**Kick-off: reception robot on wheels**

A hotel and bank group wants a wheeled reception robot for its lobbies. It drives up to visitors, speaks and listens, shows a face and information, turns and nods its head, and waves or points with two arms. The arms carry nothing. The group runs the robots with its own technicians. We plan 200 a year.

**Size.** About 1,400 mm tall; at most 600 mm wide and deep with the arms down; at most 55 kg.

**Driving.** At least 1 m/s. It stops from full speed within 0.5 m on a level dry floor of friction 0.5. It crosses 12.7 mm door sills, climbs 1:12 ramps, and stays put on them without power. Staff must be able to push it when it is switched off. Floors are indoor, dry and dusty.

**Duty.** Eight hours between charges at an average of 78 W.

**Gestures.** Head at least 70 degrees each way, nod at least 12 each way. Arms rise from hanging to level.

**People.** A visitor may pull an arm's end outward, or lean on the head, with 100 N; nothing may break. It should not fall when pushed level at the head with 100 N. It must notice people, table tops and stair edges. Emergency stop to ISO 13850.

**Fits.** The group's 10.1 inch touch panel computer (four M4 threads on a 75 mm square), its centre 700 to 950 mm up. The group's charging dock, with two contacts 32 mm apart, 105 mm above the floor.

**Repair.** Battery and electronics come out from behind. All body covers come off with head and arms in place.

We have machining, sheet metal, welding, printing and paint in house, and suppliers for castings, mouldings, formed plastics, rubber, gears, springs and circuit boards.

# The design

**What a lobby asks of a tall, narrow machine**

The running gear is worked for 492 N, or 50.2 kg. A 1:12 ramp then pulls with 492 × 0.083 = 41 N. A 100 N push at 1,300 mm is 130 N m, which will be the hardest demand on a base under 600 mm wide. A pull of 100 N, 310 mm down an arm, puts 31 N m into the shoulder.

I choose a round skirt of 522 mm, so that the robot can turn on the spot without sweeping a corner into someone. A square base stands better on its diagonals, but sweeps more floor.

**Six supports on an uneven floor**

Two driven wheels on the middle axle let it turn in place. Omnidirectional wheels would let it move sideways, but their small rollers suit neither sills nor lint. Four 75 mm twin castors keep the body level. Front and rear, a nylon anti-tip wheel hangs 6 mm above the floor to catch a lean.

With six supports, rigidly mounted driven wheels could hang over a dip. Each therefore has its own milled aluminium swing arm, pivoted 100 mm ahead of the axle and 36 mm above the floor. It rises 13.4 mm and drops 10.7 mm. The spring, 3 mm wire with 4.5 coils, gives about 19.8 N/mm. Fitted 8 mm short, it pushes with 158 N. With the unit's own weight each tyre bears about 110 N, and the castors share 272 N. A bar joining the two arms would resist roll, but would also unload a tyre in a dip, so I leave it out.

With the whole robot on one tyre, its 53 mm overhang gives 26 N m. The bronze bushes' middles lie 15 mm apart, so this puts 1,700 N on each. The spring's lever adds up to 492 × (100 / 47 − 1) / 2 = 280 N, so the worse one bears 18 MPa on 10 × 11 mm.

**Driving and stopping**

Hub motors of 175 mm diameter need no belt or gearbox. At 131 rpm they give 1.2 m/s. The ramp asks 41 × 0.0875 / 2 = 1.8 N m of each, against 5 rated. Two spring-applied brakes of 4 N m hold 8 / 0.0875 = 91 N, more than twice the ramp's pull. They slow the robot at 1.82 m/s², so it stops from 1.2 m/s in 0.40 m. Braking eases each tyre's 110 N by 46 × 36 / 100 = 17 N, so at a friction of 0.5 the pair grips with 93 N, barely over the brakes' 91. The tyre loads must therefore be measured before release. Down a ramp only 50 N is left for slowing, so speed is held to 0.6 m/s there.

Once the front anti-tip wheel is over, a narrow square sill needs about 77 N at each front castor, 154 N together. Under their resting load the tyres grip with only 110 N at a friction of 0.5, so the robot takes sills at 0.3 m/s. It then carries 2.3 J, and lifting the front castors takes 1.7 J.

**Arms that may be pulled**

The simplest arm sits straight on a gearbox shaft. Here 31 N m on an 8 mm shaft would be about 620 MPa. I put the arm on its own hollow C45 shaft, 15 mm outside and 10 inside, in two 6002 bearings 110 mm apart. Bending is 31,000 / 266 = 117 MPa, and each bearing takes 280 N radially, one of them 100 N axially too.

A stepper with a 5:1 gearbox drives it through 20 and 60 teeth, 15:1 in all. At 80 percent efficiency that gives 3.6 N m running and 5 at most. An arm with its shaft is about 1.1 kg; even with its centre 150 mm out it needs 1.6 N m. The 7075 gears are hobbed. The drive has no brake, so a pushed arm gives way, and a raised arm falls when power goes. Relays on the motion board, closed without current, then short the steppers' windings, so that the arm sinks slowly; to be tested.

Each arm has a 5 mm aluminium spine between an ABS plate and cap. The LED strips lie on the spine's edges and shine through a smoked acrylic guide.

**A head without an open slot**

The head is a ball of 338 mm that turns and nods about its own centre, so a fixed collar can hide the opening below it. A shield inside closes the chin's slot against dust.

The neck uses the same motor with a 72-tooth gear: 18:1, 4.3 N m running. It turns on a tube with a 30 mm bore in two 6808 bearings. At 80 degrees each way the leads can twist in the bore, so there is no slip ring.

A worm gearmotor nods the head and holds it without current. Its 1.5 N m carries a 2.8 kg head whose centre lies up to 54 mm off the axis. Someone leaning on the brow with 100 N, 120 mm forward, makes 12 N m, four times the worm's 3 N m peak. A clutch therefore slips at 2.5 N m until the chin meets the neck at 16.5 degrees. The chin then takes about 58 N. The encoder reads the head's side of the clutch.

**A skin that comes off round head and arms**

At 200 a year, moulds for a body nearly a metre tall are hard to justify. I form most covers from ABS sheet over single-sided tools and trim the openings by router. Forming wants draft and no undercuts, so the body splits front and rear through the shoulder shafts, and the head splits at its equator. The roof has 3 degrees of draft and the ear seats 1.2. Bonded ribs and pins keep the body's butted edges flush. Screw holes in the bonded lugs let the shells float 1 mm, since formed sheet varies.

The front panel is unpainted black polycarbonate that passes infrared, so a depth camera looks through it without a window.

**Frame, trays and leads**

Four 20 × 20 × 2 mm steel tubes, welded in a jig with flat bars and powder-coated, join an 8 mm aluminium chassis plate to a 6 mm top plate. A folded sheet frame would need many more bends for the same open back. Three sheet trays slide in on rails from behind. Leads run in looms outside the posts, so a tray draws out once its plugs are pulled. The wheels' leads flex near the swing arms' pivots.

The battery lies low on the chassis: 25.6 V × 30 Ah = 768 Wh. Its forty 6 Ah cells, 33 mm thick and 71 long, lie seven in a row, three high and two across. That takes 231 × 99 × 142 mm of a case of 250 × 130 × 168, which passes under the lowest tray's rails with 7 mm to spare. With 1 kg for case and circuits it weighs 40 × 0.145 + 1 = 6.8 kg.

**Seeing and stopping**

A lidar looks through a slot 142 mm up, and the chest camera covers table tops. Four sensors look down through the chassis rim. They see only a little ahead of the castors, so they are a backstop at creeping speed. At full speed the chest camera must find the edge: it sees the floor from 750 mm ahead of the castors, and the robot must stop within 500. A safety edge lies 1 mm behind the front skirt.

Two latching stop buttons, one on the back slope and one on the chest, are wired in series. Each has two contacts, one for each of two relays. The wheel brakes then spring on. A rear button releases them from the battery for pushing.

**Assembly and repair**

Running gear goes on the chassis first, then the frame, trays, neck and shoulder units, head, and covers. To change the battery, remove four screws and unhook the back cover. Then unplug the battery, undo the rear clamp's two screws and lift the battery out through the hatch.

**Check against the brief**

The model below doesn't yet have the wider skirt, the ballast and the anti-tip wheels all round that the 100 N push calls for. They must be in before release.

- Height: met, 1,401 mm. Width and depth: met, 534 mm over the arms and 526 mm.
- Mass: the parts add up to 50.2 kg, under 55. To be weighed.
- Speed: met, 1.2 m/s. Stop: 0.40 m calculated, 0.43 m with the ballast below, both without brake delay. The controller will hold the ballasted robot to 1.1 m/s, where it needs 0.36 m and the brakes have 0.12 s to act; to be tested.
- Sills: the wheels' rise suffices; crossing to be tested, with the ballast and the lower anti-tip wheels in place. A square sill at a crawl may stall it, as it needs 154 N against 110 of grip; larger castors or firmer wheel springs must be worked out.
- Ramps: drive and brakes suffice, with tyre friction above 0.2. Pushing when off: met while the release button is held, if the battery has charge. The power board shuts down with 10 Wh left, about 45 minutes at the brakes' 13 W.
- Eight hours: (768 − 10) / 78 = 9.7 h with a new battery; to be tested. It may fade to (8 × 78 + 10) / 768 = 83 percent. A 25 Ah battery would give (640 − 10) / 78 = 8.1 h when new, with little left for ageing.
- Gestures: met, 80 and 15 degrees each way; arms reach 90.
- Arm pull: shaft and spine hold, the shaft with 117 MPa against C45's 305, and the spine, across its hub screw holes, with 30,100 / 241 = 125 MPa against 240 for 6061-T6. But **missed** with the arm level. There 100 N at 877 mm is 88 N m, over the estimated sideways limit of 62, so the robot tips. With the arm hanging it is 57 N m, which it may stand if the pull is slow, but not if it is sudden.
- Leaning on the head: the clutch protects the drive; chin to be tested.
- 100 N push at the head: **missed**. All the weight on an anti-tip wheel gives 492 × 0.223 = 110 N m against 130. Sideways is worse, an estimated 48 N slow and 39 N sudden, because the wheels are free to move singly. A 600 mm skirt with the anti-tip wheels equally far inside its rim would still fall short, at 492 × 0.262 = 129 N m. Ballast alone would bring the robot to 59 kg, over the mass limit. The skirt must grow to the 600 mm limit, with ballast to 55 kg and anti-tip wheels all round, nearer the rim and the floor than now. At 262 mm out and 6 mm up they would not do: with the castors turned outward, to 188 mm, the lean before one lands moves the weight, some 400 mm up, out by 400 × 6 / (262 − 188) = 32 mm. That leaves 540 × 0.23 = 124 N m, and less between two wheels. It will be close, so the layout must be worked out and tilt-tested from every side, also for the arm pull.
- People, table tops, stairs and dust: to be tested.
- Speech and face: two loudspeakers, six microphones and a 7 inch display are in the head; to be tried in a lobby's noise.
- Emergency stop: two channels provided, circuit to be tested. The button on the back slope is awkward from in front, so the second is on the chest, 700 mm up. It lies below the screen and 60 mm to the side, out of the chest camera's view. Its leads are unplugged when the front panel comes off.
- Touch panel: met, centre at 827 mm. Dock: met, contacts at 105 mm and 32 apart.
- Repair access: met; battery and trays come out behind, and the covers clear head and arms.

design.py (build123d, millimetres) builds the pieces and their assembly, and ends with product, the parts list, where each made piece names the folder of its shop programs. Its other words: bodies: what moves as one, the first standing still; joins: how the copies of a body hold; joints: a tree, each at 0 in the pose drawn; stops: copies that meet at the end of a range; couples: gears, screws, belts and cables; rolls: how it runs on the floor; springs: their two ends; cables: drawn only; order: each copy with the way it comes from, and how far; show: about six seconds of the product at work; along: threaded on before the wire is fixed; yearly: how many are made in a year; spec: the ratings, loads, sizes and flows of such a product; drives: what moves each axis; tools: tool points with their payload. Part 1 of 4:

FILE: design.py
"""Wheeled reception robot: two hub wheels, two swinging arms, and a ball head that turns and nods. It faces -y."""

import math
from bisect import bisect
from functools import cache

from build123d import *


# ---------------------------------------------------------------- sizes

# Body: a round column on a round skirt, closed by a dome. Radii are those of the white shell's outside.
SKIRT_R, SKIRT_Z, DRUM_Z = 261, 30, 200
WAIST_R, WAIST_Z = 235, 325
CHEST_R, CHEST_Z = 241, 900
DOME_Z, DOME_SLOPE = 1050, 12
DOME_SIDE = [(CHEST_R, CHEST_Z), (236, 954), (213, 995), (193, 1008), (174, 1017), (146, 1034), (85, DOME_Z)]
DOME_FRONT = [(CHEST_R, CHEST_Z), (228, 958), (190, 1014), (160, 1036), (105, DOME_Z)]
ROOF_Z, ROOF_DRAFT = 1047, 3
WALL = 3
BUTT = 0.1  # half the hairline down each flank, where the formed halves butt
SEAM = 0.3  # half the gap between the head's halves, and over the back cover
RIB_W, RIB_T, RIB_Z, RIB_PIN_Z = 14, 6, (32, 845), (110, 350, 590, 825)
DECK_RIB_X, DECK_RIB_Z, DECK_PIN, RIB_PIN, RIB_HOLE = (56, 140), 1024, (90, 1035), (4, 12), 4.3
BODY_TOP, HATCH_Z, LAP, LAP_GAP = 1022, 895, 11, 0.7  # the white shell runs on under the panels
PANEL_OUT = LAP_GAP + WALL
PANEL_X, PANEL_U_Z, PANEL_U = 186, 430, 153
FLAT_Y, RAMP_Z, RAMP_ANGLE, RAMP_R, CREASE_R = 176, 412, 42, 40, 20
WINDOW_W, WINDOW_H, WINDOW_Z = 226, 146, 827
WINDOW_R = 2.5
SLOT_W, SLOT_H, SLOT_Z, SLOT_R, SILL = 264, 16, 142, 3.5, 12
SKIRT_SCREW_ANGLE, SKIRT_SCREW_Z = 62.5, 68
STUB_R, STUB_Z, STUB_ROOT = 50, 1051, 3  # the panels' rim round the neck; it slides out under the collar
DECK_Z, COVER_RIM, COVER_SCREW_ANGLE, COVER_SCREW_PITCH = 750, 154, 22, 24
VENTS, VENT_W, VENT_H, VENT_PITCH, VENT_Z = 6, 90, 7, 13, (705, 480)
BUTTON_D, BUTTONS = 22, {"Release button": (0, 800), "Power switch": (16, 800), "Charge socket": (-16, 800)}  # angle and height
STOP_Z = 990  # one stop button stands on the dome's slope, well inside the skirt
CHEST_STOP_X, CHEST_STOP_Z = 60, 700  # and one on the chest's flat, below the screen and beside the camera
COVER_Z, COVER_R = 179, 80  # the back cover's lower edge and corners; the battery and every tray come out behind it
DOCK_W, DOCK_H, DOCK_Z, DOCK_Y = 60, 20, 105, 228
REAR_WINDOW_W, REAR_WINDOW_H, REAR_WINDOW_Z = 100, 36, 154

# Head, about its own centre.
HEAD_Z, HEAD_R, HEAD_WALL, VISOR_WALL, BOND = 1232, 169, 2.5, 2, 0.2
LINER_R = HEAD_R - HEAD_WALL - BOND
BROW = [(56, 106), (82, 84), (125, 84), (142, 81), (151, 70)]
CHEEK_Z = -69
CHIN_R, CHIN_SIDE, CHIN_PEAK, CHIN_FRONT, PEAK_R = 123, 84, (78, -113), -109, 3.2  # the jaw's lower edge, seen from below
CHIN_RIM, VISOR_LAP, VISOR_BACK = -92, 8, -24
EAR_X, EAR_R, EAR_H, GRILLE_R, GRILLE_T, GRILLE_HOLE, GRILLE_PITCH = 152, 75, 16, 67, 0.8, 2.5, 4
SEAT_HOLE_R, SEAT_DRAFT, SEAT_FRONT, SEAT_TRIM_R = 48.3, 1.2, -20, 77
EAR_BORE_R, EAR_SCREW_R, EAR_SCREW_ANGLES, SHELL_SCREW_ANGLE, EAR_FLOOR = 50, 57, (30, 100), 75, 3
MAGNET_R, MAGNET_D, MAGNET_H = 64.5, 4, 3
COLLAR_R, COLLAR_FOOT_R, COLLAR_FLOOR, COLLAR_SCREW_R = 76, 80, 3, 30
YAW, NOD = 80, 15
SHIELD_R, SHIELD_T, SHIELD_ANGLE = 162, 2.2, 41

# Arms.
SHOULDER_Z, ARM_POSES, ARM_RANGE = 877, (0, 4.5), (-30, 90)
ARM_X, ARM_LENGTH, ARM_TOP_R, ARM_TIP_R = 245, 310, 60, 35  # the arms swing 4 clear of the formed shell
ARM_PLATE_T, ARM_RIM, ARM_CAP_H, ARM_EDGE_R = 5, 6, 17, 2
LIGHT_H, LIGHT_START, LIGHT_TOP_W = 10, 2, 66
ARM_WALL, GUIDE_W, SPINE_T, ARM_SCREWS = 3, 4, 5, (-36, 70, 190, 300)
SPINE_R, SPINE_END_R, SPIGOT_D, SPIGOT_Z = 34, 10, 8, 0.5

# Running gear. Wheels, castors and anti-tip wheels stand as far out as the skirt lets them.
# The driver starts and takes curves at 0.5 m/s2, and is held to 0.6 m/s on a ramp, 0.3 at a sill and 0.2 in reverse.
WHEEL_R, WHEEL_W, TRACK, AXLE_D, AXLE_FLAT, AXLE_END = 87.5, 50, 430, 16, 7, 145
BRAKE_R, BRAKE_W = 35, 14
CHASSIS_R, CHASSIS_Z, CHASSIS_T = 250, 85, 8
FLOOR_Z = CHASSIS_Z + CHASSIS_T
CASTOR_X, CASTOR_Y, CASTOR_R, CASTOR_TRAIL, CASTOR_W, CASTOR_GAP = 100, 166, 37.5, 22, 44, 16
ANTI_TIP_Y, ANTI_TIP_R, ANTI_TIP_W = 223, 30, 20  # they hang 6 over the floor, and land when it has leant 4 to 9 degrees
SWING_X, SWING_W, SWING_R, SWING_BELLY, DROOP, RISE = 162, 24, 12, 6, 6, 8  # the tyres rise 13.4 for a 12.7 sill, and drop 10.7; the foot of a 1:12 ramp takes 7
PIVOT_Y, PIVOT_Z, PIVOT_D, BUSH_D, BLOCK_W, BLOCK_L, BLOCK_FLOOR = -100, 36, 10, 12, 46, 28, 9  # the pivots lie low, so that braking hardly lifts the tyres
AXLE_SCREW_Y, AXLE_CAP_T = 16, 10
SPRING_Y, SPRING_D, SPRING_WIRE, SPRING_COILS, SPRING_FREE = -53, 24, 3, 4.5, 45  # each tyre bears 110 N, 65 at full droop and 170 at full rise; the castors bear 272 N
SPRING_FITTED = CHASSIS_Z - PIVOT_Z - SWING_R
BATTERY, BATTERY_Y, BATTERY_VOLTS = (168, 250, 130), 10, 25.6
RESISTOR, RESISTOR_AT, RESISTOR_SCREW = (85, 40, 20), (150, 105), 50

# Sensors. The lidar stands 12 behind the slot's sill; pressed in, the skirt meets the safety edge after 1.
LIDAR_Y, LIDAR_D, LIDAR_H, LIDAR_EYE, LIDAR_SCREW = -195, 77, 39, 30, 22
EDGE_W, EDGE_H, EDGE_ANGLE = 7, 7, 56
# The front camera looks through the black panel. It sees the floor from 750 ahead of the castors, and all up to the robot's height from there; the rear one watches the floor behind.
FRONT_CAMERA, FRONT_CAMERA_Z, CAMERA_EYES, CAMERA_SPACER, CAMERA_SPACER_Z = (25, 90, 27), 690, (-25, 0, 25), 20, 20
REAR_CAMERA, REAR_CAMERA_Y, SENSOR_H, SENSOR_TILT, SENSOR_SEAT, SENSOR_SCREW = (25, 90, 25), 205, 61, 14, 28, 9
# The stair sensors look straight down through the chassis, ahead of the castors and the tyres, and stop it at an edge that it creeps up to.
STAIR_SENSOR, STAIR_R, STAIR_ANGLES, STAIR_WINDOW = (26, 14, 14), 239, (50, 12, -12, -50), 10

# Frame and electronics
POST, POST_R, POST_WALL, POST_X, POST_Y = 20, 3, 2, 100, 110
END_BAR_W, END_BAR_L, END_BAR_T, END_BOLT_Y = 30, 250, 5, 70
TOP_PLATE_Z, PLATE_T = 950, 6
BAR_Y, BAR_T, BAR_H, BAR_L = POST_Y + POST / 2, 4, 30, 370
BAR_FACE = BAR_Y + BAR_T
FRONT_BAR_Z, REAR_BAR_Z = (790, 450), (DECK_Z, 400)
BOSS_X, LUG_H, LUG_REACH, LUG_FOOT, COVER_FOOT_X = 141, 20, 36, 8, 122
VESA, FAN, FAN_HOLES, FAN_Z = 75, 80, 71.5, VENT_Z[0]
TRAY_Z, TRAY_T, TRAY_L, TRAY_PLAY, TRAY_LIP, TRAY_FLANGE, TRAY_BOLT = (335, 440, 570), 1.5, 238, 2, 12, 24, 14
RAIL_W, RAIL_T = 10, 4
BOARD_W, BOARD_L, BOARD_R, BOARD_T, BOARD_X, BOARD_INSET, BOARD_LIFT = 80, 180, 3, 1.6, 43, 5, 8
# Bought boxes on the trays: tray, x of the middle, width, length, height, sockets.
BOXES = {"Wheel driver": (0, -34, 97, 150, 31, 4), "Converter": (0, 52, 64, 130, 34, 5), "Computer": (2, -28, 110, 170, 40, 12), "Amplifier": (2, 58, 52, 100, 24, 4)}

# Geared joints. Each is built along z from the inner face of its plate, with its motor toward +x.
MODULE, PINION_TEETH, BACKLASH, GEARBOX_RATIO = 1.5, 20, 0.12, 5
GEAR_Z, GEAR_W, SHAFT_END, ENCODER_Z, ENCODER_H, BEARING_Z, KEY = -22, 12, -48, -30, 12, 2, 5
MOTOR_SCREW_R, MOTOR_PILOT, MOTOR_SHAFT, MOTOR_FLAT, SET_SCREW_Z = 14, 22, 8, 3.5, -5.5
SPIGOT_PLAY, PILOT_PLAY = 0.05, 0.1
SEAT_FIT = 0.01  # bearing seats M7
PIN_D, PIN_L, PIN_HOLE = 6, 26, 5.97  # stop pin ISO 8734; pin, key and gear bear a 100 N pull at the arm's tip
SHOULDER_X, SHOULDER_BOLTS = POST_X + POST / 2, (-23, 72)


class Shoulder:
    d, outer, width, race = 15, 32, 9, 20.4  # bearing 6002
    bore, waist = 10, 6.5  # the bore narrows under the key
    groove, clip, clip_t = 14.3, 21, 1  # DIN 471 15
    length, tube, through, spigot, flange, screw_r = 122, 40, 25, 38, 62, 25
    teeth, hub, pin_r, pins, swing = 60, 28, 37, (210, 150), 60
    encoder, tether = 48, 58
    neck, hub_d, hub_screw_r, seat = 19, 35, 12.5, ARM_X + ARM_PLATE_T - SHOULDER_X


class Neck:
    d, outer, width, race = 40, 52, 7, 45  # bearing 6808
    bore, groove, clip, clip_t = 30, 37.5, 48, 1.75  # DIN 471 40
    length, tube, through, spigot, flange, screw_r = 108, 68, 48, 58, 88, 39
    teeth, hub, pin_r, pins, swing = 72, 54, 46.5, (180,), YAW
    encoder, tether = 70, 66
    neck = 44


# Pitch joint and what the head holds, about the head's centre
YOKE_X, YOKE_Y, YOKE_GAP, YOKE_TOP, YOKE_FLOOR, YOKE_SOCKET, YOKE_BOTTOM = 32, 27, 20, 22, -30, -36, -60
YOKE_SCREWS, WORM_SCREW, PITCH_TETHER = (-45, -54), 14, 24
PITCH_D, PITCH_FLAT, PITCH_BEARING, PITCH_FLANGE, PITCH_ARM_X, PITCH_ARM_T = 8, 3, (22, 7, 12.5), (25, 1.5), 70, 12  # bearing F608
CLUTCH_D, CLUTCH_L, CLUTCH_COLLAR, CLUTCH_FLAT, NOD_STOP = 32, 14, (18, 8), 6, NOD + 1.5  # the clutch slips at 2.5 N m, under the worm's peak of 3, until the chin meets the neck
PITCH_BORE, PITCH_PLAY, PITCH_ENCODER_D = 14, 0.03, 38
WING_X, WING_R, WEB_Y, WEB_H, FRAME_T = 148.1, 64, -52, 70, 3
SPEAKER_R, SPEAKER_HOLE_R, SPEAKER_SCREW_R, SPEAKER_PLUG_Y = 48, 38, 43, 18
FACE_SPACER, FACE_SPACER_X, FACE_SPACER_Z, FACE_T, FACE_TOP = 55, 92, 22, 2, 95
FACE_Y = WEB_Y - FRAME_T - FACE_SPACER
DISPLAY_Z, DISPLAY_SCREW, DISPLAY_PLUG_Z, CAMERA_Z, CAMERA_SCREW = 14, (60, 22), 48, 80, 12
MIC_R, MIC_PORT, MIC_TOP, MIC_T, MIC_SEAT, MIC_MOUNT_R, MIC_GASKET_T, MIC_PLUG_Y = 25, 3, 161.6, 7, 3.5, 18, 4, 24

PITCH = {3: 0.5, 4: 0.7, 5: 0.8, 6: 1, 8: 1.25, 10: 1.5}
CLEAR = {3: 3.4, 4: 4.5, 5: 5.5, 6: 6.6, 8: 9, 10: 11}
FLOAT_HOLE, WASHER_D, WASHER_T = 6, 10, 1  # an M4 screw with a captive washer floats 1 each way
CLINCH, CLINCH_BODY = {3: 4.2, 4: 5.4}, {3: 6.3, 4: 7.9}  # self-clinching nuts: hole and body
UP, DOWN = (Align.CENTER, Align.CENTER, Align.MIN), (Align.CENTER, Align.CENTER, Align.MAX)
CUT, SIDES, ORIGIN = Mode.SUBTRACT, (1, -1), [(0, 0)]
FORE, AFT, BELOW, LEFT, RIGHT = (0, -1, 0), (0, 1, 0), (0, 0, -1), (1, 0, 0), (-1, 0, 0)

# ---------------------------------------------------------------- features


def tan(angle):
    return math.tan(math.radians(angle))


def polar(r, angle):
    return r * math.cos(math.radians(angle)), r * math.sin(math.radians(angle))


def circle_of(r, count=4, start=45, about=(0, 0)):
    return [(about[0] + x, about[1] + y) for x, y in (polar(r, start + 360 * k / count) for k in range(count))]


def corners(x, y, about=(0, 0)):
    return [(about[0] + a * x, about[1] + b * y) for a in SIDES for b in SIDES]


def facing(origin, way):
    """A place whose z axis points that way."""
    return Plane(origin, z_dir=way).location


def holes(d, spots, on=Plane.XY, depth=None):
    """Holes at these spots of a face: through, or to a depth."""
    with Locations(on), Locations(*spots):
        Cylinder(d / 2, depth or 700, align=DOWN if depth else Align.CENTER, mode=CUT)


def tapped(d, spots, on, depth):
    """Blind threads, drilled three pitches deeper."""
    holes(d, spots, on, depth)
    holes(round(d - PITCH[d], 1), spots, on, depth + 3 * PITCH[d])


def chamfered(points):
    """An outline's corners; a third number on a corner is its chamfer."""
    out = []
    for k, (r, z, *size) in enumerate(points):
        ways = [(Vector(points[n % len(points)][:2]) - Vector(r, z)).normalized() for n in (k - 1, k + 1)]
        out += [(r + w.X * size[0], z + w.Y * size[0]) for w in ways] if size else [(r, z)]
    return out


def turn(points):
    """Revolves an outline of (radius, z) about z."""
    with BuildSketch(Plane.XZ, mode=Mode.PRIVATE) as section:
        with BuildLine():
            Polyline(chamfered(points), close=True)
        make_face()
    revolve(section.sketch, Axis.Z)


def fold(line, t, width):
    """A sheet whose middle follows the line of (x, z), bent to an inner radius of one thickness."""
    line = [Vector(p) for p in line]
    runs = [(b - a).normalized() for a, b in zip(line, line[1:])]
    normals = [Vector(-r.Y, r.X) for r in runs]
    mitres = [normals[0], *((a + b) / (1 + a.dot(b)) for a, b in zip(normals, normals[1:])), normals[-1]]
    with BuildSketch(Plane.XZ, mode=Mode.PRIVATE) as section:
        with BuildLine():
            Polyline([p + m * t / 2 for p, m in zip(line, mitres)] + [p - m * t / 2 for p, m in zip(line, mitres)][::-1], close=True)
        make_face()
        for k in range(1, len(line) - 1):
            inward = math.copysign(t / 2, runs[k - 1].cross(runs[k]).Z)
            for way, radius in ((1, t), (-1, 2 * t)):
                fillet(section.vertices().sort_by_distance(line[k] + mitres[k] * inward * way)[0], radius)
    extrude(section.sketch, width / 2, both=True)


def toothed(teeth):
    """An involute spur gear's outline, 20 degrees, with a tooth on +x."""
    r = MODULE * teeth / 2
    base, tip, root = r * math.cos(math.radians(20)), r + MODULE, r - 1.25 * MODULE
    involute = lambda q: math.degrees(math.sqrt(max((q / base) ** 2 - 1, 0)) - math.acos(min(base / q, 1)))
    half = lambda q: 90 / teeth - math.degrees(BACKLASH / 2 / r) + involute(r) - involute(q)
    start = max(base, root)
    with BuildSketch(mode=Mode.PRIVATE) as gear:
        with BuildLine():
            for at in (360 * k / teeth for k in range(teeth)):
                for way in SIDES:
                    ThreePointArc([polar(q, at + way * half(q)) for q in (start, r, tip)])
                    if start > root:
                        Line(polar(root, at + way * half(start)), polar(start, at + way * half(start)))
                ThreePointArc([polar(tip, at + way * half(tip)) for way in (-1, 0, 1)])
                ThreePointArc(polar(root, at + half(start)), polar(root, at + 180 / teeth), polar(root, at + 360 / teeth - half(start)))
        make_face()
    return gear.sketch


# ---------------------------------------------------------------- body shells


def column_r(z, off):
    """The column's radius at a height, on a surface that lies off outside the white shell."""
    return WAIST_R + (CHEST_R - WAIST_R) * (z - WAIST_Z) / (CHEST_Z - WAIST_Z) + off


def on_back(angle, z, level=True):
    """A place on the outside of the rear panels: level, or square to their slight taper."""
    x, y = polar(1, 90 - angle)
    r = column_r(z, PANEL_OUT)
    return facing((r * x, r * y, z), (x, y, 0 if level else (WAIST_R - CHEST_R) / (CHEST_Z - WAIST_Z)))


def contour(points, start, end, off):
    curve = Edge.make_spline([Vector(p) for p in points], [start, end])
    return [curve @ (k / 200) + (curve % (k / 200)).cross(Vector(0, 0, off)) for k in range(201)]


PLUMB, LEAN, CREST = Vector(0, 1), Vector(CHEST_R - WAIST_R, CHEST_Z - WAIST_Z).normalized(), Vector(polar(1, 180 - DOME_SLOPE))
FLARE = [(SKIRT_R, DRUM_Z), (WAIST_R, WAIST_Z)]


def on_dome(z):
    """A place in the middle of the deck's slope, sunk so far that a flange seats on it."""
    outside, inside = contour(DOME_FRONT, LEAN, CREST, PANEL_OUT - 0.25), contour(DOME_FRONT, LEAN, CREST, 0)
    k = bisect([p.Y for p in outside], z)
    return facing((0, *tuple(outside[k])[:2]), (0, *tuple(outside[k] - inside[k])[:2]))


@cache
def skin(off):
    """The front half of the body as a solid, off outside the white shell: skirt, flare and column revolved, the dome lofted through ellipses."""
    side, front, flare = contour(DOME_SIDE, LEAN, CREST, off), contour(DOME_FRONT, LEAN, CREST, off), contour(FLARE, PLUMB, LEAN, off)
    sections = []
    for a, z, _ in side[::10]:
        k = min(max(bisect([q.Y for q in front], z), 1), 200)
        b = front[k - 1].X + (front[k].X - front[k - 1].X) * (z - front[k - 1].Y) / (front[k].Y - front[k - 1].Y)
        rim = Edge.make_bezier((a, 0, z), (a, -2 * b, z), (-a, -2 * b, z), (-a, 0, z), weights=[3, 1, 1, 3])
        sections.append(Face(Wire([rim, Edge.make_line((-a, 0, z), (a, 0, z))])))
    with BuildPart() as p:
        with BuildSketch(Plane.XZ.rotated((0, 0, 180))):
            with BuildLine():
                Polyline(flare[0], (SKIRT_R + off, SKIRT_Z), (0, SKIRT_Z), (0, side[0].Y), side[0])
                Spline(flare[::20], tangents=[PLUMB, LEAN])
                Spline(flare[-1], side[0], tangents=[LEAN, LEAN])
            make_face()
        revolve(axis=Axis.Z, revolution_arc=180)
        loft(sections)
    return p.part


@cache
def shoulders(off):
    """The skin with its drafted roof and the rim round the neck."""
    with BuildPart() as p:
        add(skin(off))
        split(bisect_by=Plane((0, 0, ROOF_Z + off), z_dir=(0, -tan(ROOF_DRAFT), 1)), keep=Keep.BOTTOM)
        with Locations((0, 0, BODY_TOP)):
            Cylinder(STUB_R - PANEL_OUT + off, STUB_Z + 10 - BODY_TOP, arc_size=180, rotation=(0, 0, 180), align=(Align.CENTER, Align.MIN, Align.MIN))
        fillet(p.edges().filter_by(GeomType.ELLIPSE).sort_by_distance((0, -STUB_R, ROOF_Z))[0], STUB_ROOT + PANEL_OUT - off)
    return p.part


@cache
def chest(off):
    """The shoulders with the flat and its ramp cut into the front."""
    depth = PANEL_OUT - off
    y, knee = depth - FLAT_Y, RAMP_Z - depth * tan(RAMP_ANGLE / 2)
    with BuildPart() as p:
        add(shoulders(off))
        with BuildSketch(Plane.YZ) as cut:
            foot = (y - 75, knee - 75 / tan(RAMP_ANGLE))
            Polygon((y, 1100), (-300, 1100), (-300, foot[1]), foot, (y, knee), align=None)
            fillet(cut.vertices().sort_by_distance((y, knee, 0))[0], RAMP_R + depth)
        extrude(amount=300, both=True, mode=CUT)
        flat = [f for f in p.faces() if f.bounding_box().min.Z > WAIST_Z and f.bounding_box().max.Y < y + 0.1]
        fillet([e for f in flat for e in f.edges() if e.geom_type != GeomType.LINE], CREASE_R - depth)
    return p.part


def panel_outline(top):
    with BuildSketch(Plane.XZ, mode=Mode.PRIVATE) as s:
        with BuildLine():
            Polyline((-PANEL_X, PANEL_U_Z), (-PANEL_X, top), (PANEL_X, top), (PANEL_X, PANEL_U_Z))
            EllipticalCenterArc((0, PANEL_U_Z), PANEL_X, PANEL_U, start_angle=180, arc_size=180)
        make_face()
    return s.sketch


def hatch_outline():
    """The opening that the front panel covers"""
    x, rise = PANEL_X - LAP, PANEL_U - LAP
    with BuildSketch(Plane.XZ, mode=Mode.PRIVATE) as s:
        with BuildLine():
            for z, start in ((HATCH_Z, 0), (PANEL_U_Z, 180)):
                EllipticalCenterArc((0, z), x, rise, start_angle=start, arc_size=180)
            for way in SIDES:
                Line((way * x, PANEL_U_Z), (way * x, HATCH_Z))
        make_face()
    return s.sketch


def cover_outline(top, inset=0):
    with BuildSketch(Plane.XZ, mode=Mode.PRIVATE) as s:
        with Locations((0, COVER_Z + inset)):
            Rectangle(2 * (PANEL_X - inset), top - COVER_Z - inset, align=(Align.CENTER, Align.MIN))
        fillet(s.vertices().group_by(Axis.Y)[0], COVER_R - inset)
    return s.sketch


def service_outline():
    """The rear shell's opening runs on down to the skirt"""
    return hatch_outline() + cover_outline(HATCH_Z, LAP)


def openings(w, h, r, heights):
    with BuildSketch(Plane.XZ, mode=Mode.PRIVATE) as s:
        with Locations([(0, z) for z in heights]):
            RectangleRounded(w, h, r)
    return s.sketch


LIDAR_SLOT = (SLOT_W, SLOT_H, SLOT_R, [SLOT_Z])
DOCK_WINDOW = (DOCK_W + 5, DOCK_H + 5, SLOT_R, [DOCK_Z])
REAR_WINDOW = (REAR_WINDOW_W, REAR_WINDOW_H, SLOT_R, [REAR_WINDOW_Z])
SCREEN_WINDOW = (WINDOW_W, WINDOW_H, WINDOW_R, [WINDOW_Z])
VENT_SLOTS = (VENT_W, VENT_H, 3.2, [z + VENT_PITCH * (k - (VENTS - 1) / 2) for z in VENT_Z for k in range(VENTS)])
SKIRT_ANGLES = [-90 + way * SKIRT_SCREW_ANGLE + half for half in (0, 180) for way in SIDES]
SKIRT_SCREWS = [facing((*polar(SKIRT_R, a), SKIRT_SCREW_Z), (*polar(1, a), 0)) for a in SKIRT_ANGLES]
SHAFT_NOTCHES, SHAFT_NOTCH_D = [facing((way * CHEST_R, 0, SHOULDER_Z), (way, 0, 0)) for way in SIDES], 24
DECK_SCREWS = [on_back(way * COVER_SCREW_ANGLE, DECK_Z + COVER_SCREW_PITCH / 2) for way in SIDES]
COVER_SCREWS = [on_back(way * COVER_SCREW_ANGLE, z - COVER_SCREW_PITCH / 2) for z in REAR_BAR_Z for way in SIDES]
BUTTON_HOLE = BUTTON_D + 0.3
BUTTON_AT = {"Stop button": on_dome(STOP_Z), **{name: on_back(*where, False) for name, where in BUTTONS.items()}}
BUTTON_GRIPS = [WALL + 0.35] + [WALL + 0.45] * len(BUTTONS)  # the nuts lie across the hollow wall
CHEST_STOP = facing((CHEST_STOP_X, -FLAT_Y, CHEST_STOP_Z), FORE)
TURNED = Rot(0, 0, 180)  # the rear shells are built facing forward, and turned about


def pierce(d, places):
    with Locations(places):
        Cylinder(d / 2, 5 * WALL, mode=CUT)


def body_half(hatch, *windows):
    with BuildPart() as p:
        add(skin(0))
        add(skin(-WALL), mode=CUT)
        split(bisect_by=Plane.XY.offset(BODY_TOP), keep=Keep.BOTTOM)
        split(bisect_by=Plane.XZ.offset(BUTT))
        extrude(hatch, 300, dir=FORE, mode=CUT)
        for window in windows:
            extrude(openings(*window), 300, dir=FORE, mode=CUT)
        pierce(CLEAR[4], SKIRT_SCREWS[:2])
        pierce(SHAFT_NOTCH_D, SHAFT_NOTCHES)
    return p.part


def make_body_front():
    return body_half(hatch_outline(), LIDAR_SLOT)


def make_body_rear():
    return body_half(service_outline(), DOCK_WINDOW, REAR_WINDOW)


def make_front_panel():
    """Its black sheet passes infrared and is not painted, so the front camera needs no window"""
    with BuildPart() as p:
        add(chest(PANEL_OUT))
        add(chest(LAP_GAP), mode=CUT)
        extrude(panel_outline(STUB_Z), 300, dir=FORE, mode=Mode.INTERSECT)
        split(bisect_by=Plane.XZ.offset(BUTT))
        extrude(openings(*SCREEN_WINDOW), 300, dir=FORE, mode=CUT)
        pierce(BUTTON_HOLE, [CHEST_STOP])
    return p.part


def make_shoulder_deck():
    with BuildPart() as p:
        add(shoulders(PANEL_OUT))
        add(shoulders(LAP_GAP), mode=CUT)
        with Locations((0, -BUTT, DECK_Z + SEAM)):
            Box(2 * PANEL_X, 300, STUB_Z - DECK_Z - SEAM, align=(Align.CENTER, Align.MAX, Align.MIN), mode=Mode.INTERSECT)
        pierce(CLEAR[4], [TURNED * at for at in DECK_SCREWS])
        pierce(BUTTON_HOLE, [TURNED * at for at in BUTTON_AT.values()])
    return p.part


def make_back_cover():
    with BuildPart() as p:
        extrude(cover_outline(DECK_Z - SEAM), 300, dir=FORE)
        extrude(openings(*VENT_SLOTS), 300, dir=FORE, mode=CUT)
        split(bisect_by=Plane.XZ.offset(COVER_RIM))
        add(skin(PANEL_OUT), mode=Mode.INTERSECT)
        add(skin(LAP_GAP), mode=CUT)
        pierce(CLEAR[4], [TURNED * at for at in COVER_SCREWS])
    return p.part


RIB_PINS = [((SKIRT_R - WALL if z < DRUM_Z else column_r(z, -WALL)) - RIB_W / 2, z) for z in RIB_PIN_Z]


def make_seam_rib():
    """It is bonded behind each edge of the body's halves, and its pins hold the two edges flush"""
    with BuildPart() as p:
        with BuildSketch():
            with BuildLine():
                ends = []
                for off in (-WALL - 0.2, -WALL - RIB_W):
                    flare = contour(FLARE, PLUMB, LEAN, off)
                    ends.append([(SKIRT_R + off, RIB_Z[0]), (column_r(RIB_Z[1], off), RIB_Z[1])])
                    Line(ends[-1][0], flare[0])
                    for k in range(0, 200, 50):
                        ThreePointArc(flare[k:k + 51:25])
                    Line(flare[-1], ends[-1][1])
                for outer, inner in zip(*ends):
                    Line(outer, inner)
            make_face()
        extrude(amount=RIB_T, dir=(0, 0, 1))
        holes(RIB_HOLE, RIB_PINS)
    return p.part


def make_deck_rib():
    """It backs the seam over each shoulder"""
    off, (near, far) = LAP_GAP - 0.4, DECK_RIB_X
    dome = [p for p in contour(DOME_SIDE, LEAN, CREST, off) if p.X < far and p.Y < ROOF_Z + off]
    with BuildPart() as p:
        with BuildSketch():
            with BuildLine():
                ThreePointArc(dome[0], dome[len(dome) // 2], dome[-1])
                Polyline(dome[-1], (near, dome[-1].Y), (near, DECK_RIB_Z), (dome[0].X, DECK_RIB_Z), dome[0])
            make_face()
        extrude(amount=RIB_T, dir=(0, 0, 1))
        holes(RIB_HOLE, [DECK_PIN])
    return p.part


HOOK_H, HOOK_THROAT, HOOK_W, HOOK_LIP = 30, 11, 5, 4


def make_cover_hook():
    """The back cover hangs by two of these on the lower brackets while its screws are out"""
    lean, back = HOOK_H * LEAN.X / LEAN.Y, -HOOK_THROAT - HOOK_W
    with BuildPart() as p:
        with BuildSketch():
            Polygon((0, 0), (lean, HOOK_H), (-HOOK_W, HOOK_H), (back, HOOK_W), (back, -HOOK_LIP), (-HOOK_THROAT - 1, -HOOK_LIP), (-HOOK_THROAT, 0), align=None)
        extrude(amount=RIB_T)
    return p.part


SILL_R, SILL_T, SILL_END = SKIRT_R - WALL - 0.1, 4, 10


def make_slot_sill():
    """Stiffens the skirt under the lidar slot and closes the slot's ends."""
    r = SILL_R
    with BuildPart() as p:
        with BuildSketch(Plane.XY.offset(-SILL_T)):
            Circle(r)
            Circle(r - SILL, mode=CUT)
            Rectangle(SLOT_W + 2 * SILL_END, r, align=(Align.CENTER, Align.MAX), mode=Mode.INTERSECT)
        extrude(amount=SILL_T + SLOT_H)
        Box(SLOT_W, 2 * r, SLOT_H, align=UP, mode=CUT)
    return p.part


def lug_x(z):
    """Where a shell lug's screw lies on the cross bar at this height."""
    return round(math.sqrt((column_r(z - LUG_H / 2, -WALL) - 0.1) ** 2 - BAR_FACE**2) - LUG_REACH, 1)


def shell_lug(z):
    x = lug_x(z)
    with BuildPart() as p:
        with BuildSketch() as s:
            with Locations((-x, -BAR_FACE)):
                Circle(math.hypot(x + LUG_REACH, BAR_FACE))
            Polygon((-9, 0), (LUG_REACH - 2, 0), (LUG_REACH - 2, 30), (11, 30), (11, LUG_FOOT), (-9, LUG_FOOT), align=None, mode=Mode.INTERSECT)
            fillet(s.vertices().sort_by_distance((11, LUG_FOOT, 0))[0], 5.5)
        extrude(amount=LUG_H / 2, both=True)
        holes(FLOAT_HOLE, ORIGIN, Plane.XZ)
    return p.part


def make_upper_shell_lug():
    return shell_lug(FRONT_BAR_Z[0])


def make_lower_shell_lug():
    return shell_lug(FRONT_BAR_Z[1])


BOSS_L = FLAT_Y - WALL - BAR_FACE
PANEL_BOSS = [(0, 0), (7, 0, 0.5), (7, BOSS_L - 7), (11, BOSS_L - 3), (11, BOSS_L), (0, BOSS_L)]
BOSS_THREAD = 14


def make_panel_boss():
    with BuildPart() as p:
        turn(PANEL_BOSS)
        tapped(4, ORIGIN, -Plane.XY, BOSS_THREAD)
    return p.part


GASKET_T, GASKET_GAP = 3, 2


def make_screen_gasket():
    with BuildPart() as p:
        with BuildSketch():
            RectangleRounded(WINDOW_W + 24, WINDOW_H + 24, 5)
            RectangleRounded(WINDOW_W + 2, WINDOW_H + 2, 2, mode=CUT)
        extrude(amount=GASKET_T)
    return p.part


def make_camera_gasket():
    with BuildPart() as p:
        with BuildSketch():
            RectangleRounded(*FRONT_CAMERA[:2], 3)
        extrude(amount=GASKET_T)
        holes(16, [(0, y) for y in CAMERA_EYES])
    return p.part


# ---------------------------------------------------------------- chassis and running gear

pair = lambda x, y=0: [(way * x, y) for way in SIDES]
moved = lambda spots, *to: [(x + a, y + b) for a, b in to for x, y in spots]
under = lambda places, spots: [tuple((at * Pos(*xy)).position)[:2] for at in places for xy in spots]
SKIRT_BRACKET_HOLES = [(232, 0), (244, 0)]
LIDAR_FOOT = corners(56, 18)
SENSOR_FOOT, DOCK_HOLES = [(-13, way * SENSOR_SCREW) for way in SIDES], pair(DOCK_W / 2 + 7)
CLAMP_FOOT = [(-12, way * 15) for way in SIDES]
BLOCK_HOLES = corners(7, 8)
END_BOLTS, CASTORS, SPRING_POSTS = corners(POST_X, END_BOLT_Y), corners(CASTOR_X, CASTOR_Y), pair(SWING_X, SPRING_Y)
PIVOTS = pair(SWING_X, PIVOT_Y) + [(0, way * ANTI_TIP_Y) for way in SIDES]
BRACKET_SCREWS = [polar(r, a) for a in SKIRT_ANGLES for r, _ in SKIRT_BRACKET_HOLES]
SENSOR_AT, RESISTOR_PLACE = Pos(0, REAR_CAMERA_Y, FLOOR_Z) * Rot(0, 0, 90), Pos(*RESISTOR_AT, FLOOR_Z) * Rot(0, 0, 90)
STAIR_SENSORS = [Rot(0, 0, a) * Pos(0, -STAIR_R, FLOOR_Z) for a in STAIR_ANGLES]
CLAMPS = [Pos(0, BATTERY_Y - way * (BATTERY[1] / 2 + 1), FLOOR_Z) * Rot(0, 0, way * 90) for way in SIDES]
CHASSIS_THREADS = {4: BRACKET_SCREWS + moved(LIDAR_FOOT, (0, LIDAR_Y)) + moved(DOCK_HOLES, (0, DOCK_Y)) + under([SENSOR_AT], SENSOR_FOOT) + under([RESISTOR_PLACE], pair(RESISTOR_SCREW)) + under(CLAMPS, CLAMP_FOOT),
                   5: moved(BLOCK_HOLES, *PIVOTS)}
CHASSIS_HOLES = {CLEAR[3]: under(STAIR_SENSORS, pair(SENSOR_SCREW)), CLEAR[6]: SPRING_POSTS}
# Each side is open from the rim inward for the tyre, the brake, the swing arm and the motor's lead: inner x, front y, rear y.
WHEEL_WELLS = [(TRACK / 2 - WHEEL_W / 2 - 5, -100, 97), (SWING_X + SWING_W / 2 - 4, -47, 45), (SWING_X - SWING_W / 2 - 5, -38, 35), (AXLE_END - 24, -22, 18)]


def make_chassis_plate():
    with BuildPart() as p:
        with BuildSketch():
            Circle(CHASSIS_R)
            for x, front, rear in WHEEL_WELLS:
                with Locations(pair(x + 60, (front + rear) / 2)):
                    RectangleRounded(120, rear - front, 6, mode=CUT)
        extrude(amount=CHASSIS_T)
        for d, spots in (*CHASSIS_THREADS.items(), *CHASSIS_HOLES.items(), (CLEAR[8], END_BOLTS), (10.5, CASTORS), (STAIR_WINDOW, under(STAIR_SENSORS, ORIGIN))):
            holes(d, spots)
    return p.part


BLOCK_GAP, BLOCK_H = SWING_W + 2.4, CHASSIS_Z - PIVOT_Z
PIVOT_SCREW = [((BLOCK_GAP + BLOCK_W) / 4, 0)]


def make_pivot_block():
    """It hangs under the chassis. Two carry the swing arms, and two the anti-tip wheels."""
    h = BLOCK_H
    with BuildPart() as p:
        with BuildSketch(Plane.YZ):
            with BuildLine():
                Polyline((-BLOCK_L / 2, h), (-BLOCK_L / 2, 0), (BLOCK_L / 2, 0), (BLOCK_L / 2, h))
                ThreePointArc((BLOCK_L / 2, h), (0, h + BLOCK_L / 2), (-BLOCK_L / 2, h))
            make_face()
        extrude(amount=BLOCK_W / 2, both=True)
        with Locations((0, 0, BLOCK_FLOOR)):
            Box(BLOCK_GAP, BLOCK_L, 60, align=UP, mode=CUT)
        holes(PIVOT_D, [(0, h)], Plane.YZ)
        holes(CLEAR[5], BLOCK_HOLES)
        holes(4, PIVOT_SCREW, Plane.XY.offset(h + BLOCK_L / 2), BLOCK_L / 2)
    return p.part


# The swing arm lies about its pivot: y toward the axle, z up. It runs under the axle, which lies in a saddle with its flat upward.
AXLE, SPRING_REACH = (-PIVOT_Y, WHEEL_R - PIVOT_Z), SPRING_Y - PIVOT_Y
SADDLE_Z, SADDLE_HALF, HEEL, POST_HOLE, AXLE_THREAD = AXLE[1] + AXLE_FLAT - 0.5, AXLE_SCREW_Y + 8, 40, 13.5, 16.5
AXLE_SCREWS = [(0, way * AXLE_SCREW_Y) for way in SIDES]


def make_swing_arm():
    front, rear = AXLE[0] - SADDLE_HALF, AXLE[0] + SADDLE_HALF
    with BuildPart() as p:
        with BuildSketch(Plane.YZ) as s:
            Polygon((0, -SWING_BELLY), (rear - HEEL, -SWING_BELLY), (rear, HEEL - SWING_BELLY), (rear, SADDLE_Z), (front, SADDLE_Z), (front, SWING_R), (0, SWING_R), align=None)
            Circle(SWING_R)
            for corner, r in (((SWING_R, -SWING_BELLY), 7), ((front, SWING_R), 10), ((rear - HEEL, -SWING_BELLY), 10), ((rear, HEEL - SWING_BELLY), 10)):
                fillet(s.vertices().sort_by_distance((*corner, 0))[0], r)
            with Locations((AXLE[0], AXLE[1] + 5)):
                SlotCenterToCenter(10, AXLE_D + 0.05, rotation=90, mode=CUT)
            Circle(BUSH_D / 2, mode=CUT)
        extrude(amount=SWING_W / 2, both=True)
        holes(POST_HOLE, [(0, SPRING_REACH)])
        tapped(6, AXLE_SCREWS, Plane((0, AXLE[0], SADDLE_Z)), AXLE_THREAD)
    return p.part


def make_axle_cap():
    with BuildPart() as p:
        with BuildSketch():
            RectangleRounded(SWING_W, 2 * AXLE_SCREW_Y + 18, 3)
        extrude(amount=AXLE_CAP_T)
        holes(CLEAR[6], AXLE_SCREWS)
    return p.part


# The post hangs from the chassis through the spring and the arm. Its shoulder ends the arm's rise, and a washer on its end the droop.
POST_D, POST_TAIL_D, STOP_WASHER, POST_THREAD = 17, 8, (5.3, 15, 1.2), 11
POST_STOP = round(BLOCK_H - SWING_R / polar(1, RISE)[0] - (SPRING_REACH + POST_D / 2) * tan(RISE), 1)
POST_END = round(BLOCK_H + SWING_BELLY / polar(1, DROOP)[0] + (SPRING_REACH + STOP_WASHER[1] / 2) * tan(DROOP), 1)
SPRING_POST = [(0, 0), (POST_D / 2, 0, 0.5), (POST_D / 2, POST_STOP), (POST_TAIL_D / 2, POST_STOP), (POST_TAIL_D / 2, POST_END, 0.3), (0, POST_END)]


def make_spring_post():
    with BuildPart() as p:
        turn(SPRING_POST)
        tapped(6, ORIGIN, -Plane.XY, POST_THREAD)
        tapped(5, ORIGIN, Plane.XY.offset(POST_END), POST_THREAD)
    return p.part


def make_wheel_spring():
    return ring(SPRING_D - 2 * SPRING_WIRE, SPRING_D, SPRING_FITTED)


BRACKET_T = 2
CLAMP_W, CLAMP_LIP, CLAMP_H = 50, 20, BATTERY[2] + GASKET_GAP + BRACKET_T / 2
BATTERY_CLAMP = [(-20, 1), (0, 1), (0, CLAMP_H), (CLAMP_LIP, CLAMP_H)]


def make_battery_clamp():
    """With the rear one off, the battery slides from under the front one, and lifts out through the hatch."""
    with BuildPart() as p:
        fold(BATTERY_CLAMP, BRACKET_T, CLAMP_W)
        holes(CLEAR[4], CLAMP_FOOT)
    return p.part


def make_battery_pad():
    with BuildPart() as p:
        with BuildSketch():
            RectangleRounded(CLAMP_LIP - 6, CLAMP_W - 2, 2)
        extrude(amount=GASKET_T)
    return p.part


LIDAR_BASE = SLOT_Z - LIDAR_EYE - FLOOR_Z
LIDAR_BRACKET = [(-64, 1), (-42, 1), (-42, LIDAR_BASE - 1), (42, LIDAR_BASE - 1), (42, 1), (64, 1)]
SKIRT_BRACKET = [(226, 1), (SKIRT_R - WALL - 1.2, 1), (SKIRT_R - WALL - 1.2, SKIRT_SCREW_Z - FLOOR_Z - 8)]


def make_lidar_bracket():
    with BuildPart() as p:
        fold(LIDAR_BRACKET, BRACKET_T, 56)
        holes(CLEAR[4], LIDAR_FOOT)
        holes(CLEAR[3], corners(LIDAR_SCREW, LIDAR_SCREW))
    return p.part


SENSOR_BRACKET = [(-22, 1), (0, 1), (0, SENSOR_H), tuple(Vector(0, SENSOR_H) + polar(SENSOR_SEAT + 12, -SENSOR_TILT))[:2]]
SENSOR_TOP, SENSOR_SCREWS = Pos(0, 0, SENSOR_H) * Rot(0, SENSOR_TILT, 0) * Pos(SENSOR_SEAT, 0, BRACKET_T / 2), [(0, way * SENSOR_SCREW) for way in SIDES]


def make_sensor_bracket():
    with BuildPart() as p:
        fold(SENSOR_BRACKET, BRACKET_T, 2 * SENSOR_SCREW + 14)
        holes(CLEAR[4], SENSOR_FOOT)
        holes(CLEAR[3], SENSOR_SCREWS, Plane(SENSOR_TOP), 2 * BRACKET_T)
    return p.part


def make_skirt_bracket():
    with BuildPart() as p:
        fold(SKIRT_BRACKET, BRACKET_T, 14)
        holes(CLEAR[4], SKIRT_BRACKET_HOLES)
        holes(CLINCH[4], [(0, SKIRT_SCREW_Z - FLOOR_Z)], Plane.YZ)
    return p.part


# ---------------------------------------------------------------- welded frame, trays and boards

POST_Z = FLOOR_Z + END_BAR_T
POST_L = TOP_PLATE_Z - END_BAR_T - POST_Z
RIVET_HOLE, RIVET_L = 7, 10  # M5 rivet nuts: in the outer wall for the shoulder plates, and in the rear posts' backs for the trays
SHOULDER_NUTS = [facing((POST / 2, 0, SHOULDER_Z - x - POST_Z), LEFT) for x in SHOULDER_BOLTS]
POST_HOLES = SHOULDER_NUTS + [facing((0, way * POST / 2, z + TRAY_BOLT - POST_Z), (0, way, 0)) for z in TRAY_Z for way in SIDES]


def make_post():
    with BuildPart() as p:
        with BuildSketch():
            RectangleRounded(POST, POST, POST_R)
            RectangleRounded(POST - 2 * POST_WALL, POST - 2 * POST_WALL, POST_R - POST_WALL, mode=CUT)
        extrude(amount=POST_L)
        pierce(RIVET_HOLE, POST_HOLES)
    return p.part


def make_end_bar():
    with BuildPart() as p:
        with BuildSketch():
            RectangleRounded(END_BAR_W, END_BAR_L + 2, 3)
        extrude(amount=END_BAR_T)
        holes(CLEAR[8], [(0, way * END_BOLT_Y) for way in SIDES])
    return p.part

def make_tray_rail():
    with BuildPart() as p:
        Box(RAIL_W, RAIL_T, TRAY_L, align=UP)
    return p.part


COVER_FOOT = corners(COVER_FOOT_X, 8)
BAR_THREADS = {"Screen bar": pair(lug_x(FRONT_BAR_Z[0])), "Front bar": pair(lug_x(FRONT_BAR_Z[1])),
               "Fan bar": pair(lug_x(REAR_BAR_Z[0])) + COVER_FOOT + corners(FAN_HOLES / 2, FAN_HOLES / 2, (0, FAN_Z - REAR_BAR_Z[0])),
               "Rear bar": pair(lug_x(REAR_BAR_Z[1])) + COVER_FOOT}
VESA_HOLES = corners(VESA / 2, VESA / 2, (0, WINDOW_Z - FRONT_BAR_Z[0]))  # VESA 75
CAMERA_THREADS = [(0, way * CAMERA_SPACER_Z) for way in SIDES]
TONGUE_HOLES = moved(CAMERA_THREADS, (0, FRONT_CAMERA_Z - FRONT_BAR_Z[0]))


def cross_bar(name, bosses=(), plain=(), lobe=None, opening=None, tongue=None):
    with BuildPart() as p:
        with BuildSketch():
            RectangleRounded(BAR_L, BAR_H, 3)
            if lobe:
                with Locations((0, lobe)):
                    RectangleRounded(94, 94, 6)
                    if opening:
                        Circle(opening / 2, mode=CUT)
            if tongue:
                RectangleRounded(20, tongue, 3, align=(Align.CENTER, Align.MAX))
        extrude(amount=BAR_T)
        holes(4, BAR_THREADS[name])
        for d, spots in ((FLOAT_HOLE, bosses), (CLEAR[4], plain)):
            if spots:
                holes(d, spots)
    return p.part


def make_screen_bar():
    return cross_bar("Screen bar", pair(BOSS_X), VESA_HOLES + TONGUE_HOLES, WINDOW_Z - FRONT_BAR_Z[0], 50, 8 - TONGUE_HOLES[1][1])


def make_front_bar():
    return cross_bar("Front bar", pair(BOSS_X))


def make_fan_bar():
    return cross_bar("Fan bar", lobe=FAN_Z - REAR_BAR_Z[0], opening=FAN - 4)


def make_rear_bar():
    return cross_bar("Rear bar")


COVER_BRACKET_W, COVER_FLANGE = 38, 11


def cover_seat(z):
    """Where the bracket at this height meets the rear panels, in its own x and z."""
    x, y = polar(column_r(z - COVER_BRACKET_W / 2, LAP_GAP) - 0.3 - BRACKET_T / 2, 90 - COVER_SCREW_ANGLE)
    return Vector(x, y - BAR_FACE)


def cover_line(z):
    seat, run = cover_seat(z), Vector(polar(1, -COVER_SCREW_ANGLE))
    knee, end = seat + run * (COVER_FLANGE + 2), seat - run * (COVER_FLANGE - 2)
    return [(COVER_FOOT_X + 8, 1), (knee.X, 1), (knee.X, knee.Y), (end.X, end.Y)]


def cover_threads(z):
    seat, (x, y) = cover_seat(z), polar(1, 90 - COVER_SCREW_ANGLE)
    return [facing((seat.X + x, way * COVER_SCREW_PITCH / 2, seat.Y + y), (x, 0, y)) for way in SIDES]


def cover_bracket(z):
    with BuildPart() as p:
        fold(cover_line(z), BRACKET_T, COVER_BRACKET_W)
        holes(CLEAR[4], COVER_FOOT[:2])
        pierce(CLINCH[4], cover_threads(z))
    return p.part


def make_upper_cover_bracket():
    return cover_bracket(REAR_BAR_Z[0])


def make_lower_cover_bracket():
    return cover_bracket(REAR_BAR_Z[1])


TRAY_X = POST_X - POST / 2 - TRAY_PLAY
TRAY = [((TRAY_T - TRAY_L) / 2, TRAY_LIP), ((TRAY_T - TRAY_L) / 2, -TRAY_T / 2), (BAR_Y + TRAY_T / 2, -TRAY_T / 2), (BAR_Y + TRAY_T / 2, TRAY_FLANGE)]
BOARD_HOLES = [(a * (BOARD_W / 2 - BOARD_INSET), b * (BOARD_L / 2 - BOARD_INSET)) for a in SIDES for b in (1, 0, -1)]
BOARD_SPOTS = moved(BOARD_HOLES, *pair(BOARD_X))


def box_holes(name):
    _, x, w, length, _, _ = BOXES[name]
    return corners(w / 2 - 12, length / 2 + 5, (x, 0))


def tray(threads):
    """It slides in from behind on two rails, until its ears meet the rear posts. Its x is the robot's y."""
    with BuildPart() as p:
        fold(TRAY, TRAY_T, 2 * POST_X + POST)
        with BuildSketch(Plane.YZ):
            Rectangle(2 * TRAY_X, 2 * TRAY_FLANGE)
            with Locations((0, TRAY_BOLT)):
                RectangleRounded(2 * POST_X + POST, 2 * (TRAY_FLANGE - TRAY_BOLT), 3)
        extrude(amount=TRAY_L, both=True, mode=Mode.INTERSECT)
        with Locations([(BAR_Y, way * (TRAY_X + POST), 0) for way in SIDES]):
            Box(2 * TRAY_L, 2 * POST, 2 * TRAY_FLANGE, align=(Align.MAX, Align.CENTER, Align.CENTER), mode=CUT)
        holes(CLEAR[6], pair(POST_X, TRAY_BOLT), Plane.YZ)
        holes(CLINCH[3], [(y, -x) for x, y in threads])
    return p.part


TRAY_THREADS = [spot for name in BOXES for spot in box_holes(name)]


def make_unit_tray():
    """One tray takes either the wheel driver and converter, or the computer and amplifier."""
    return tray(TRAY_THREADS)


def make_board_tray():
    return tray(BOARD_SPOTS)


MAIN_FUSE_AT = (22, 51)


def board(pegs=()):
    with BuildPart() as p:
        with BuildSketch():
            RectangleRounded(BOARD_W, BOARD_L, BOARD_R)
        extrude(amount=BOARD_T)
        holes(3.2, BOARD_HOLES)
        if pegs:
            holes(2.4, pegs)
    return p.part


def make_power_board():
    return board([MAIN_FUSE_AT])


def make_motion_board():
    return board()


# ---------------------------------------------------------------- geared joints


def centres(j):
    return MODULE * (j.teeth + PINION_TEETH) / 2


def plate_threads(j):
    return circle_of(j.screw_r) + [(0, j.tether)]


def motor_screws(j):
    return circle_of(MOTOR_SCREW_R, about=(centres(j), 0))


def joint_openings(j):
    """The housing's and the motor's pilots, their screws, and the stop pin's slot, which ends 2 degrees past the range."""
    holes(j.spigot + SPIGOT_PLAY, ORIGIN)
    holes(MOTOR_PILOT + PILOT_PLAY, [(centres(j), 0)])
    holes(4, plate_threads(j))
    holes(CLEAR[3], motor_screws(j))
    with BuildSketch(mode=Mode.PRIVATE) as slot:
        with BuildLine(mode=Mode.PRIVATE) as way:
            CenterArc((0, 0), j.pin_r, 179 - j.swing, 2 * j.swing + 2)
        SlotArc(way.wire(), PIN_D + 1)
    extrude(slot.sketch, PLATE_T, mode=CUT)


SHOULDER_PLATE_BOLTS = [(x, way * POST_Y) for x in SHOULDER_BOLTS for way in SIDES]


def make_shoulder_plate():
    with BuildPart() as p:
        with BuildSketch():
            with Locations((20, 0)):
                RectangleRounded(136, 2 * POST_Y + POST - 2, 6)
        extrude(amount=PLATE_T)
        joint_openings(Shoulder)
        holes(CLEAR[5], SHOULDER_PLATE_BOLTS)
    return p.part


def make_top_plate():
    with BuildPart() as p:
        with BuildSketch():
            RectangleRounded(2 * POST_Y, 2 * POST_X + END_BAR_W, 15)
        extrude(amount=PLATE_T)
        joint_openings(Neck)
        holes(CLEAR[8], corners(END_BOLT_Y, POST_X))
    return p.part


def housing_outline(j):
    low, high, seat = BEARING_Z + j.width, j.length - 1 - j.width, (j.outer - SEAT_FIT) / 2
    return [(seat, 1, 0.5), (j.spigot / 2, 1, 0.5), (j.spigot / 2, PLATE_T), (j.flange / 2, PLATE_T, 0.5), (j.flange / 2, PLATE_T + 6, 0.5), (j.tube / 2, PLATE_T + 6),
            (j.tube / 2, j.length, 0.5), (seat, j.length, 0.5), (seat, high), (j.through / 2, high), (j.through / 2, low), (seat, low)]


def make_shoulder_housing():
    with BuildPart() as p:
        turn(housing_outline(Shoulder))
        holes(CLEAR[4], circle_of(Shoulder.screw_r))
    return p.part


COLLAR_SCREWS, COLLAR_THREAD = circle_of(COLLAR_SCREW_R, 3, 0), 8


def make_neck_housing():
    with BuildPart() as p:
        turn(housing_outline(Neck))
        holes(CLEAR[4], circle_of(Neck.screw_r))
        tapped(3, COLLAR_SCREWS, Plane.XY.offset(Neck.length), COLLAR_THREAD)
    return p.part


def shaft_foot(j):
    """A joint shaft from its inner end, past the circlip's groove, to the shoulder on the outer bearing."""
    r, groove = j.d / 2, GEAR_Z - j.clip_t - 0.1
    return [(j.bore / 2, SHAFT_END, 0.5), (r, SHAFT_END, 0.5), (r, groove), (j.groove / 2, groove), (j.groove / 2, GEAR_Z), (r, GEAR_Z), (r, j.length - 1), (j.neck / 2, j.length - 1)]


KEY_L, KEY_Z, KEY_DEPTH, HUB_T = 20, GEAR_Z + 12, 3, 5
WAIST_ENDS, WAIST_CONE = (SHAFT_END + 6, 13), (Shoulder.bore - Shoulder.waist) / 2 * tan(20)
SHOULDER_SHAFT = shaft_foot(Shoulder) + [
    (Shoulder.neck / 2, Shoulder.seat - HUB_T), (Shoulder.hub_d / 2, Shoulder.seat - HUB_T, 0.5), (Shoulder.hub_d / 2, Shoulder.seat, 0.5), (Shoulder.bore / 2, Shoulder.seat, 0.5),
    (Shoulder.bore / 2, WAIST_ENDS[1]), (Shoulder.waist / 2, WAIST_ENDS[1] - WAIST_CONE), (Shoulder.waist / 2, WAIST_ENDS[0] + WAIST_CONE), (Shoulder.bore / 2, WAIST_ENDS[0])]
SHIELD_SEAT = round(HEAD_Z - TOP_PLATE_Z - math.sqrt(SHIELD_R**2 - (Neck.d / 2 + 0.2) ** 2), 1)
TUBE_TOP = HEAD_Z + YOKE_SOCKET - TOP_PLATE_Z
NECK_TUBE = shaft_foot(Neck) + [(Neck.neck / 2, SHIELD_SEAT), (Neck.d / 2 - 0.02, SHIELD_SEAT), (Neck.d / 2 - 0.02, TUBE_TOP, 0.5), (Neck.bore / 2, TUBE_TOP, 0.5)]
TUBE_THREADS = [(HEAD_Z + z - TOP_PLATE_Z) for z in YOKE_SCREWS]


def key_seat(j):
    """DIN 6885 A 5 x 5 x 20, on the +x side. The thin neck tube takes the same key as the shoulders."""
    with BuildSketch(Plane.YZ.offset(j.d / 2 - KEY_DEPTH), mode=Mode.PRIVATE) as s:
        with Locations((0, KEY_Z)):
            SlotOverall(KEY_L, KEY, rotation=90)
    return s.sketch


def make_shoulder_shaft():
    with BuildPart() as p:
        turn(SHOULDER_SHAFT)
        extrude(key_seat(Shoulder), KEY, mode=CUT)
        holes(4, circle_of(Shoulder.hub_screw_r))
    return p.part


def make_neck_tube():
    with BuildPart() as p:
        turn(NECK_TUBE)
        extrude(key_seat(Neck), KEY, mode=CUT)
        holes(4, [(0, z) for z in TUBE_THREADS], Plane((-Neck.d / 2, 0, 0), FORE, RIGHT), 8)
    return p.part


GEAR_BORE_PLAY, KEYWAY = 0.04, 2.3


def gear_blank(j):
    tip, bore = MODULE * (j.teeth + 2) / 2, (j.d + GEAR_BORE_PLAY) / 2
    return [(bore, GEAR_Z, 0.3), (tip, GEAR_Z), (tip, GEAR_Z + GEAR_W), (j.hub / 2, GEAR_Z + GEAR_W), (j.hub / 2, 0), (j.neck / 2, 0), (j.neck / 2, BEARING_Z), (bore, BEARING_Z, 0.3)]


def gear(j):
    with BuildPart() as p:
        turn(gear_blank(j))
        extrude(toothed(j.teeth), 30, both=True, mode=Mode.INTERSECT)
        Box(j.d / 2 + KEYWAY, KEY, 60, align=(Align.MIN, Align.CENTER, Align.CENTER), mode=CUT)
        holes(PIN_HOLE, [polar(j.pin_r, a) for a in j.pins])
    return p.part


def make_shoulder_gear():
    """It has a stop pin's hole for the left side and one for the right."""
    return gear(Shoulder)


def make_neck_gear():
    return gear(Neck)


PINION_TIP, PINION_HUB = MODULE * (PINION_TEETH + 2) / 2, 10
PINION = [(MOTOR_SHAFT / 2, GEAR_Z - 1, 0.5), (PINION_TIP, GEAR_Z - 1), (PINION_TIP, GEAR_Z + GEAR_W), (PINION_HUB, GEAR_Z + GEAR_W), (PINION_HUB, -1, 0.5), (MOTOR_SHAFT / 2, -1, 0.5)]


def make_pinion():
    with BuildPart() as p:
        turn(PINION)
        extrude(toothed(PINION_TEETH), 30, both=True, mode=Mode.INTERSECT)
        holes(4, [(0, SET_SCREW_Z)], Plane.YZ.offset(PINION_HUB), 8)
    return p.part


def make_felt_ring():
    """It hugs the shaft."""
    return ring(Shoulder.neck - 2, 36, 5)


# ---------------------------------------------------------------- arms; each lies along +x from its axis, with z outward


def tapered(top_r, tip_r, length):
    """Two rounds on the x axis, and their tangents."""
    lean = math.degrees(math.acos((top_r - tip_r) / length))
    top, tip = ([Vector(polar(r, way * lean)) + Vector(x, 0) for way in SIDES] for r, x in ((top_r, 0), (tip_r, length)))
    with BuildSketch(mode=Mode.PRIVATE) as s:
        with BuildLine():
            ThreePointArc(top[0], (-top_r, 0), top[1])
            ThreePointArc(tip[0], (length + tip_r, 0), tip[1])
            Line(top[0], tip[0])
            Line(top[1], tip[1])
        make_face()
    return s.sketch


def paddle(grow):
    """The arm cap's outline, grown by so much."""
    return tapered(ARM_TOP_R + grow, ARM_TIP_R + grow, ARM_LENGTH)


def light_windows(shrink):
    """Where the light shows: along both edges, and over the shoulder."""
    with BuildSketch(mode=Mode.PRIVATE) as s:
        with Locations(((ARM_LENGTH + LIGHT_START) / 2, 0)):
            Rectangle(ARM_LENGTH - LIGHT_START - 2 * shrink, 3 * ARM_TOP_R)
        with Locations((-ARM_TOP_R, 0)):
            Rectangle(ARM_TOP_R - 20, LIGHT_TOP_W - 2 * shrink)
    return s.sketch
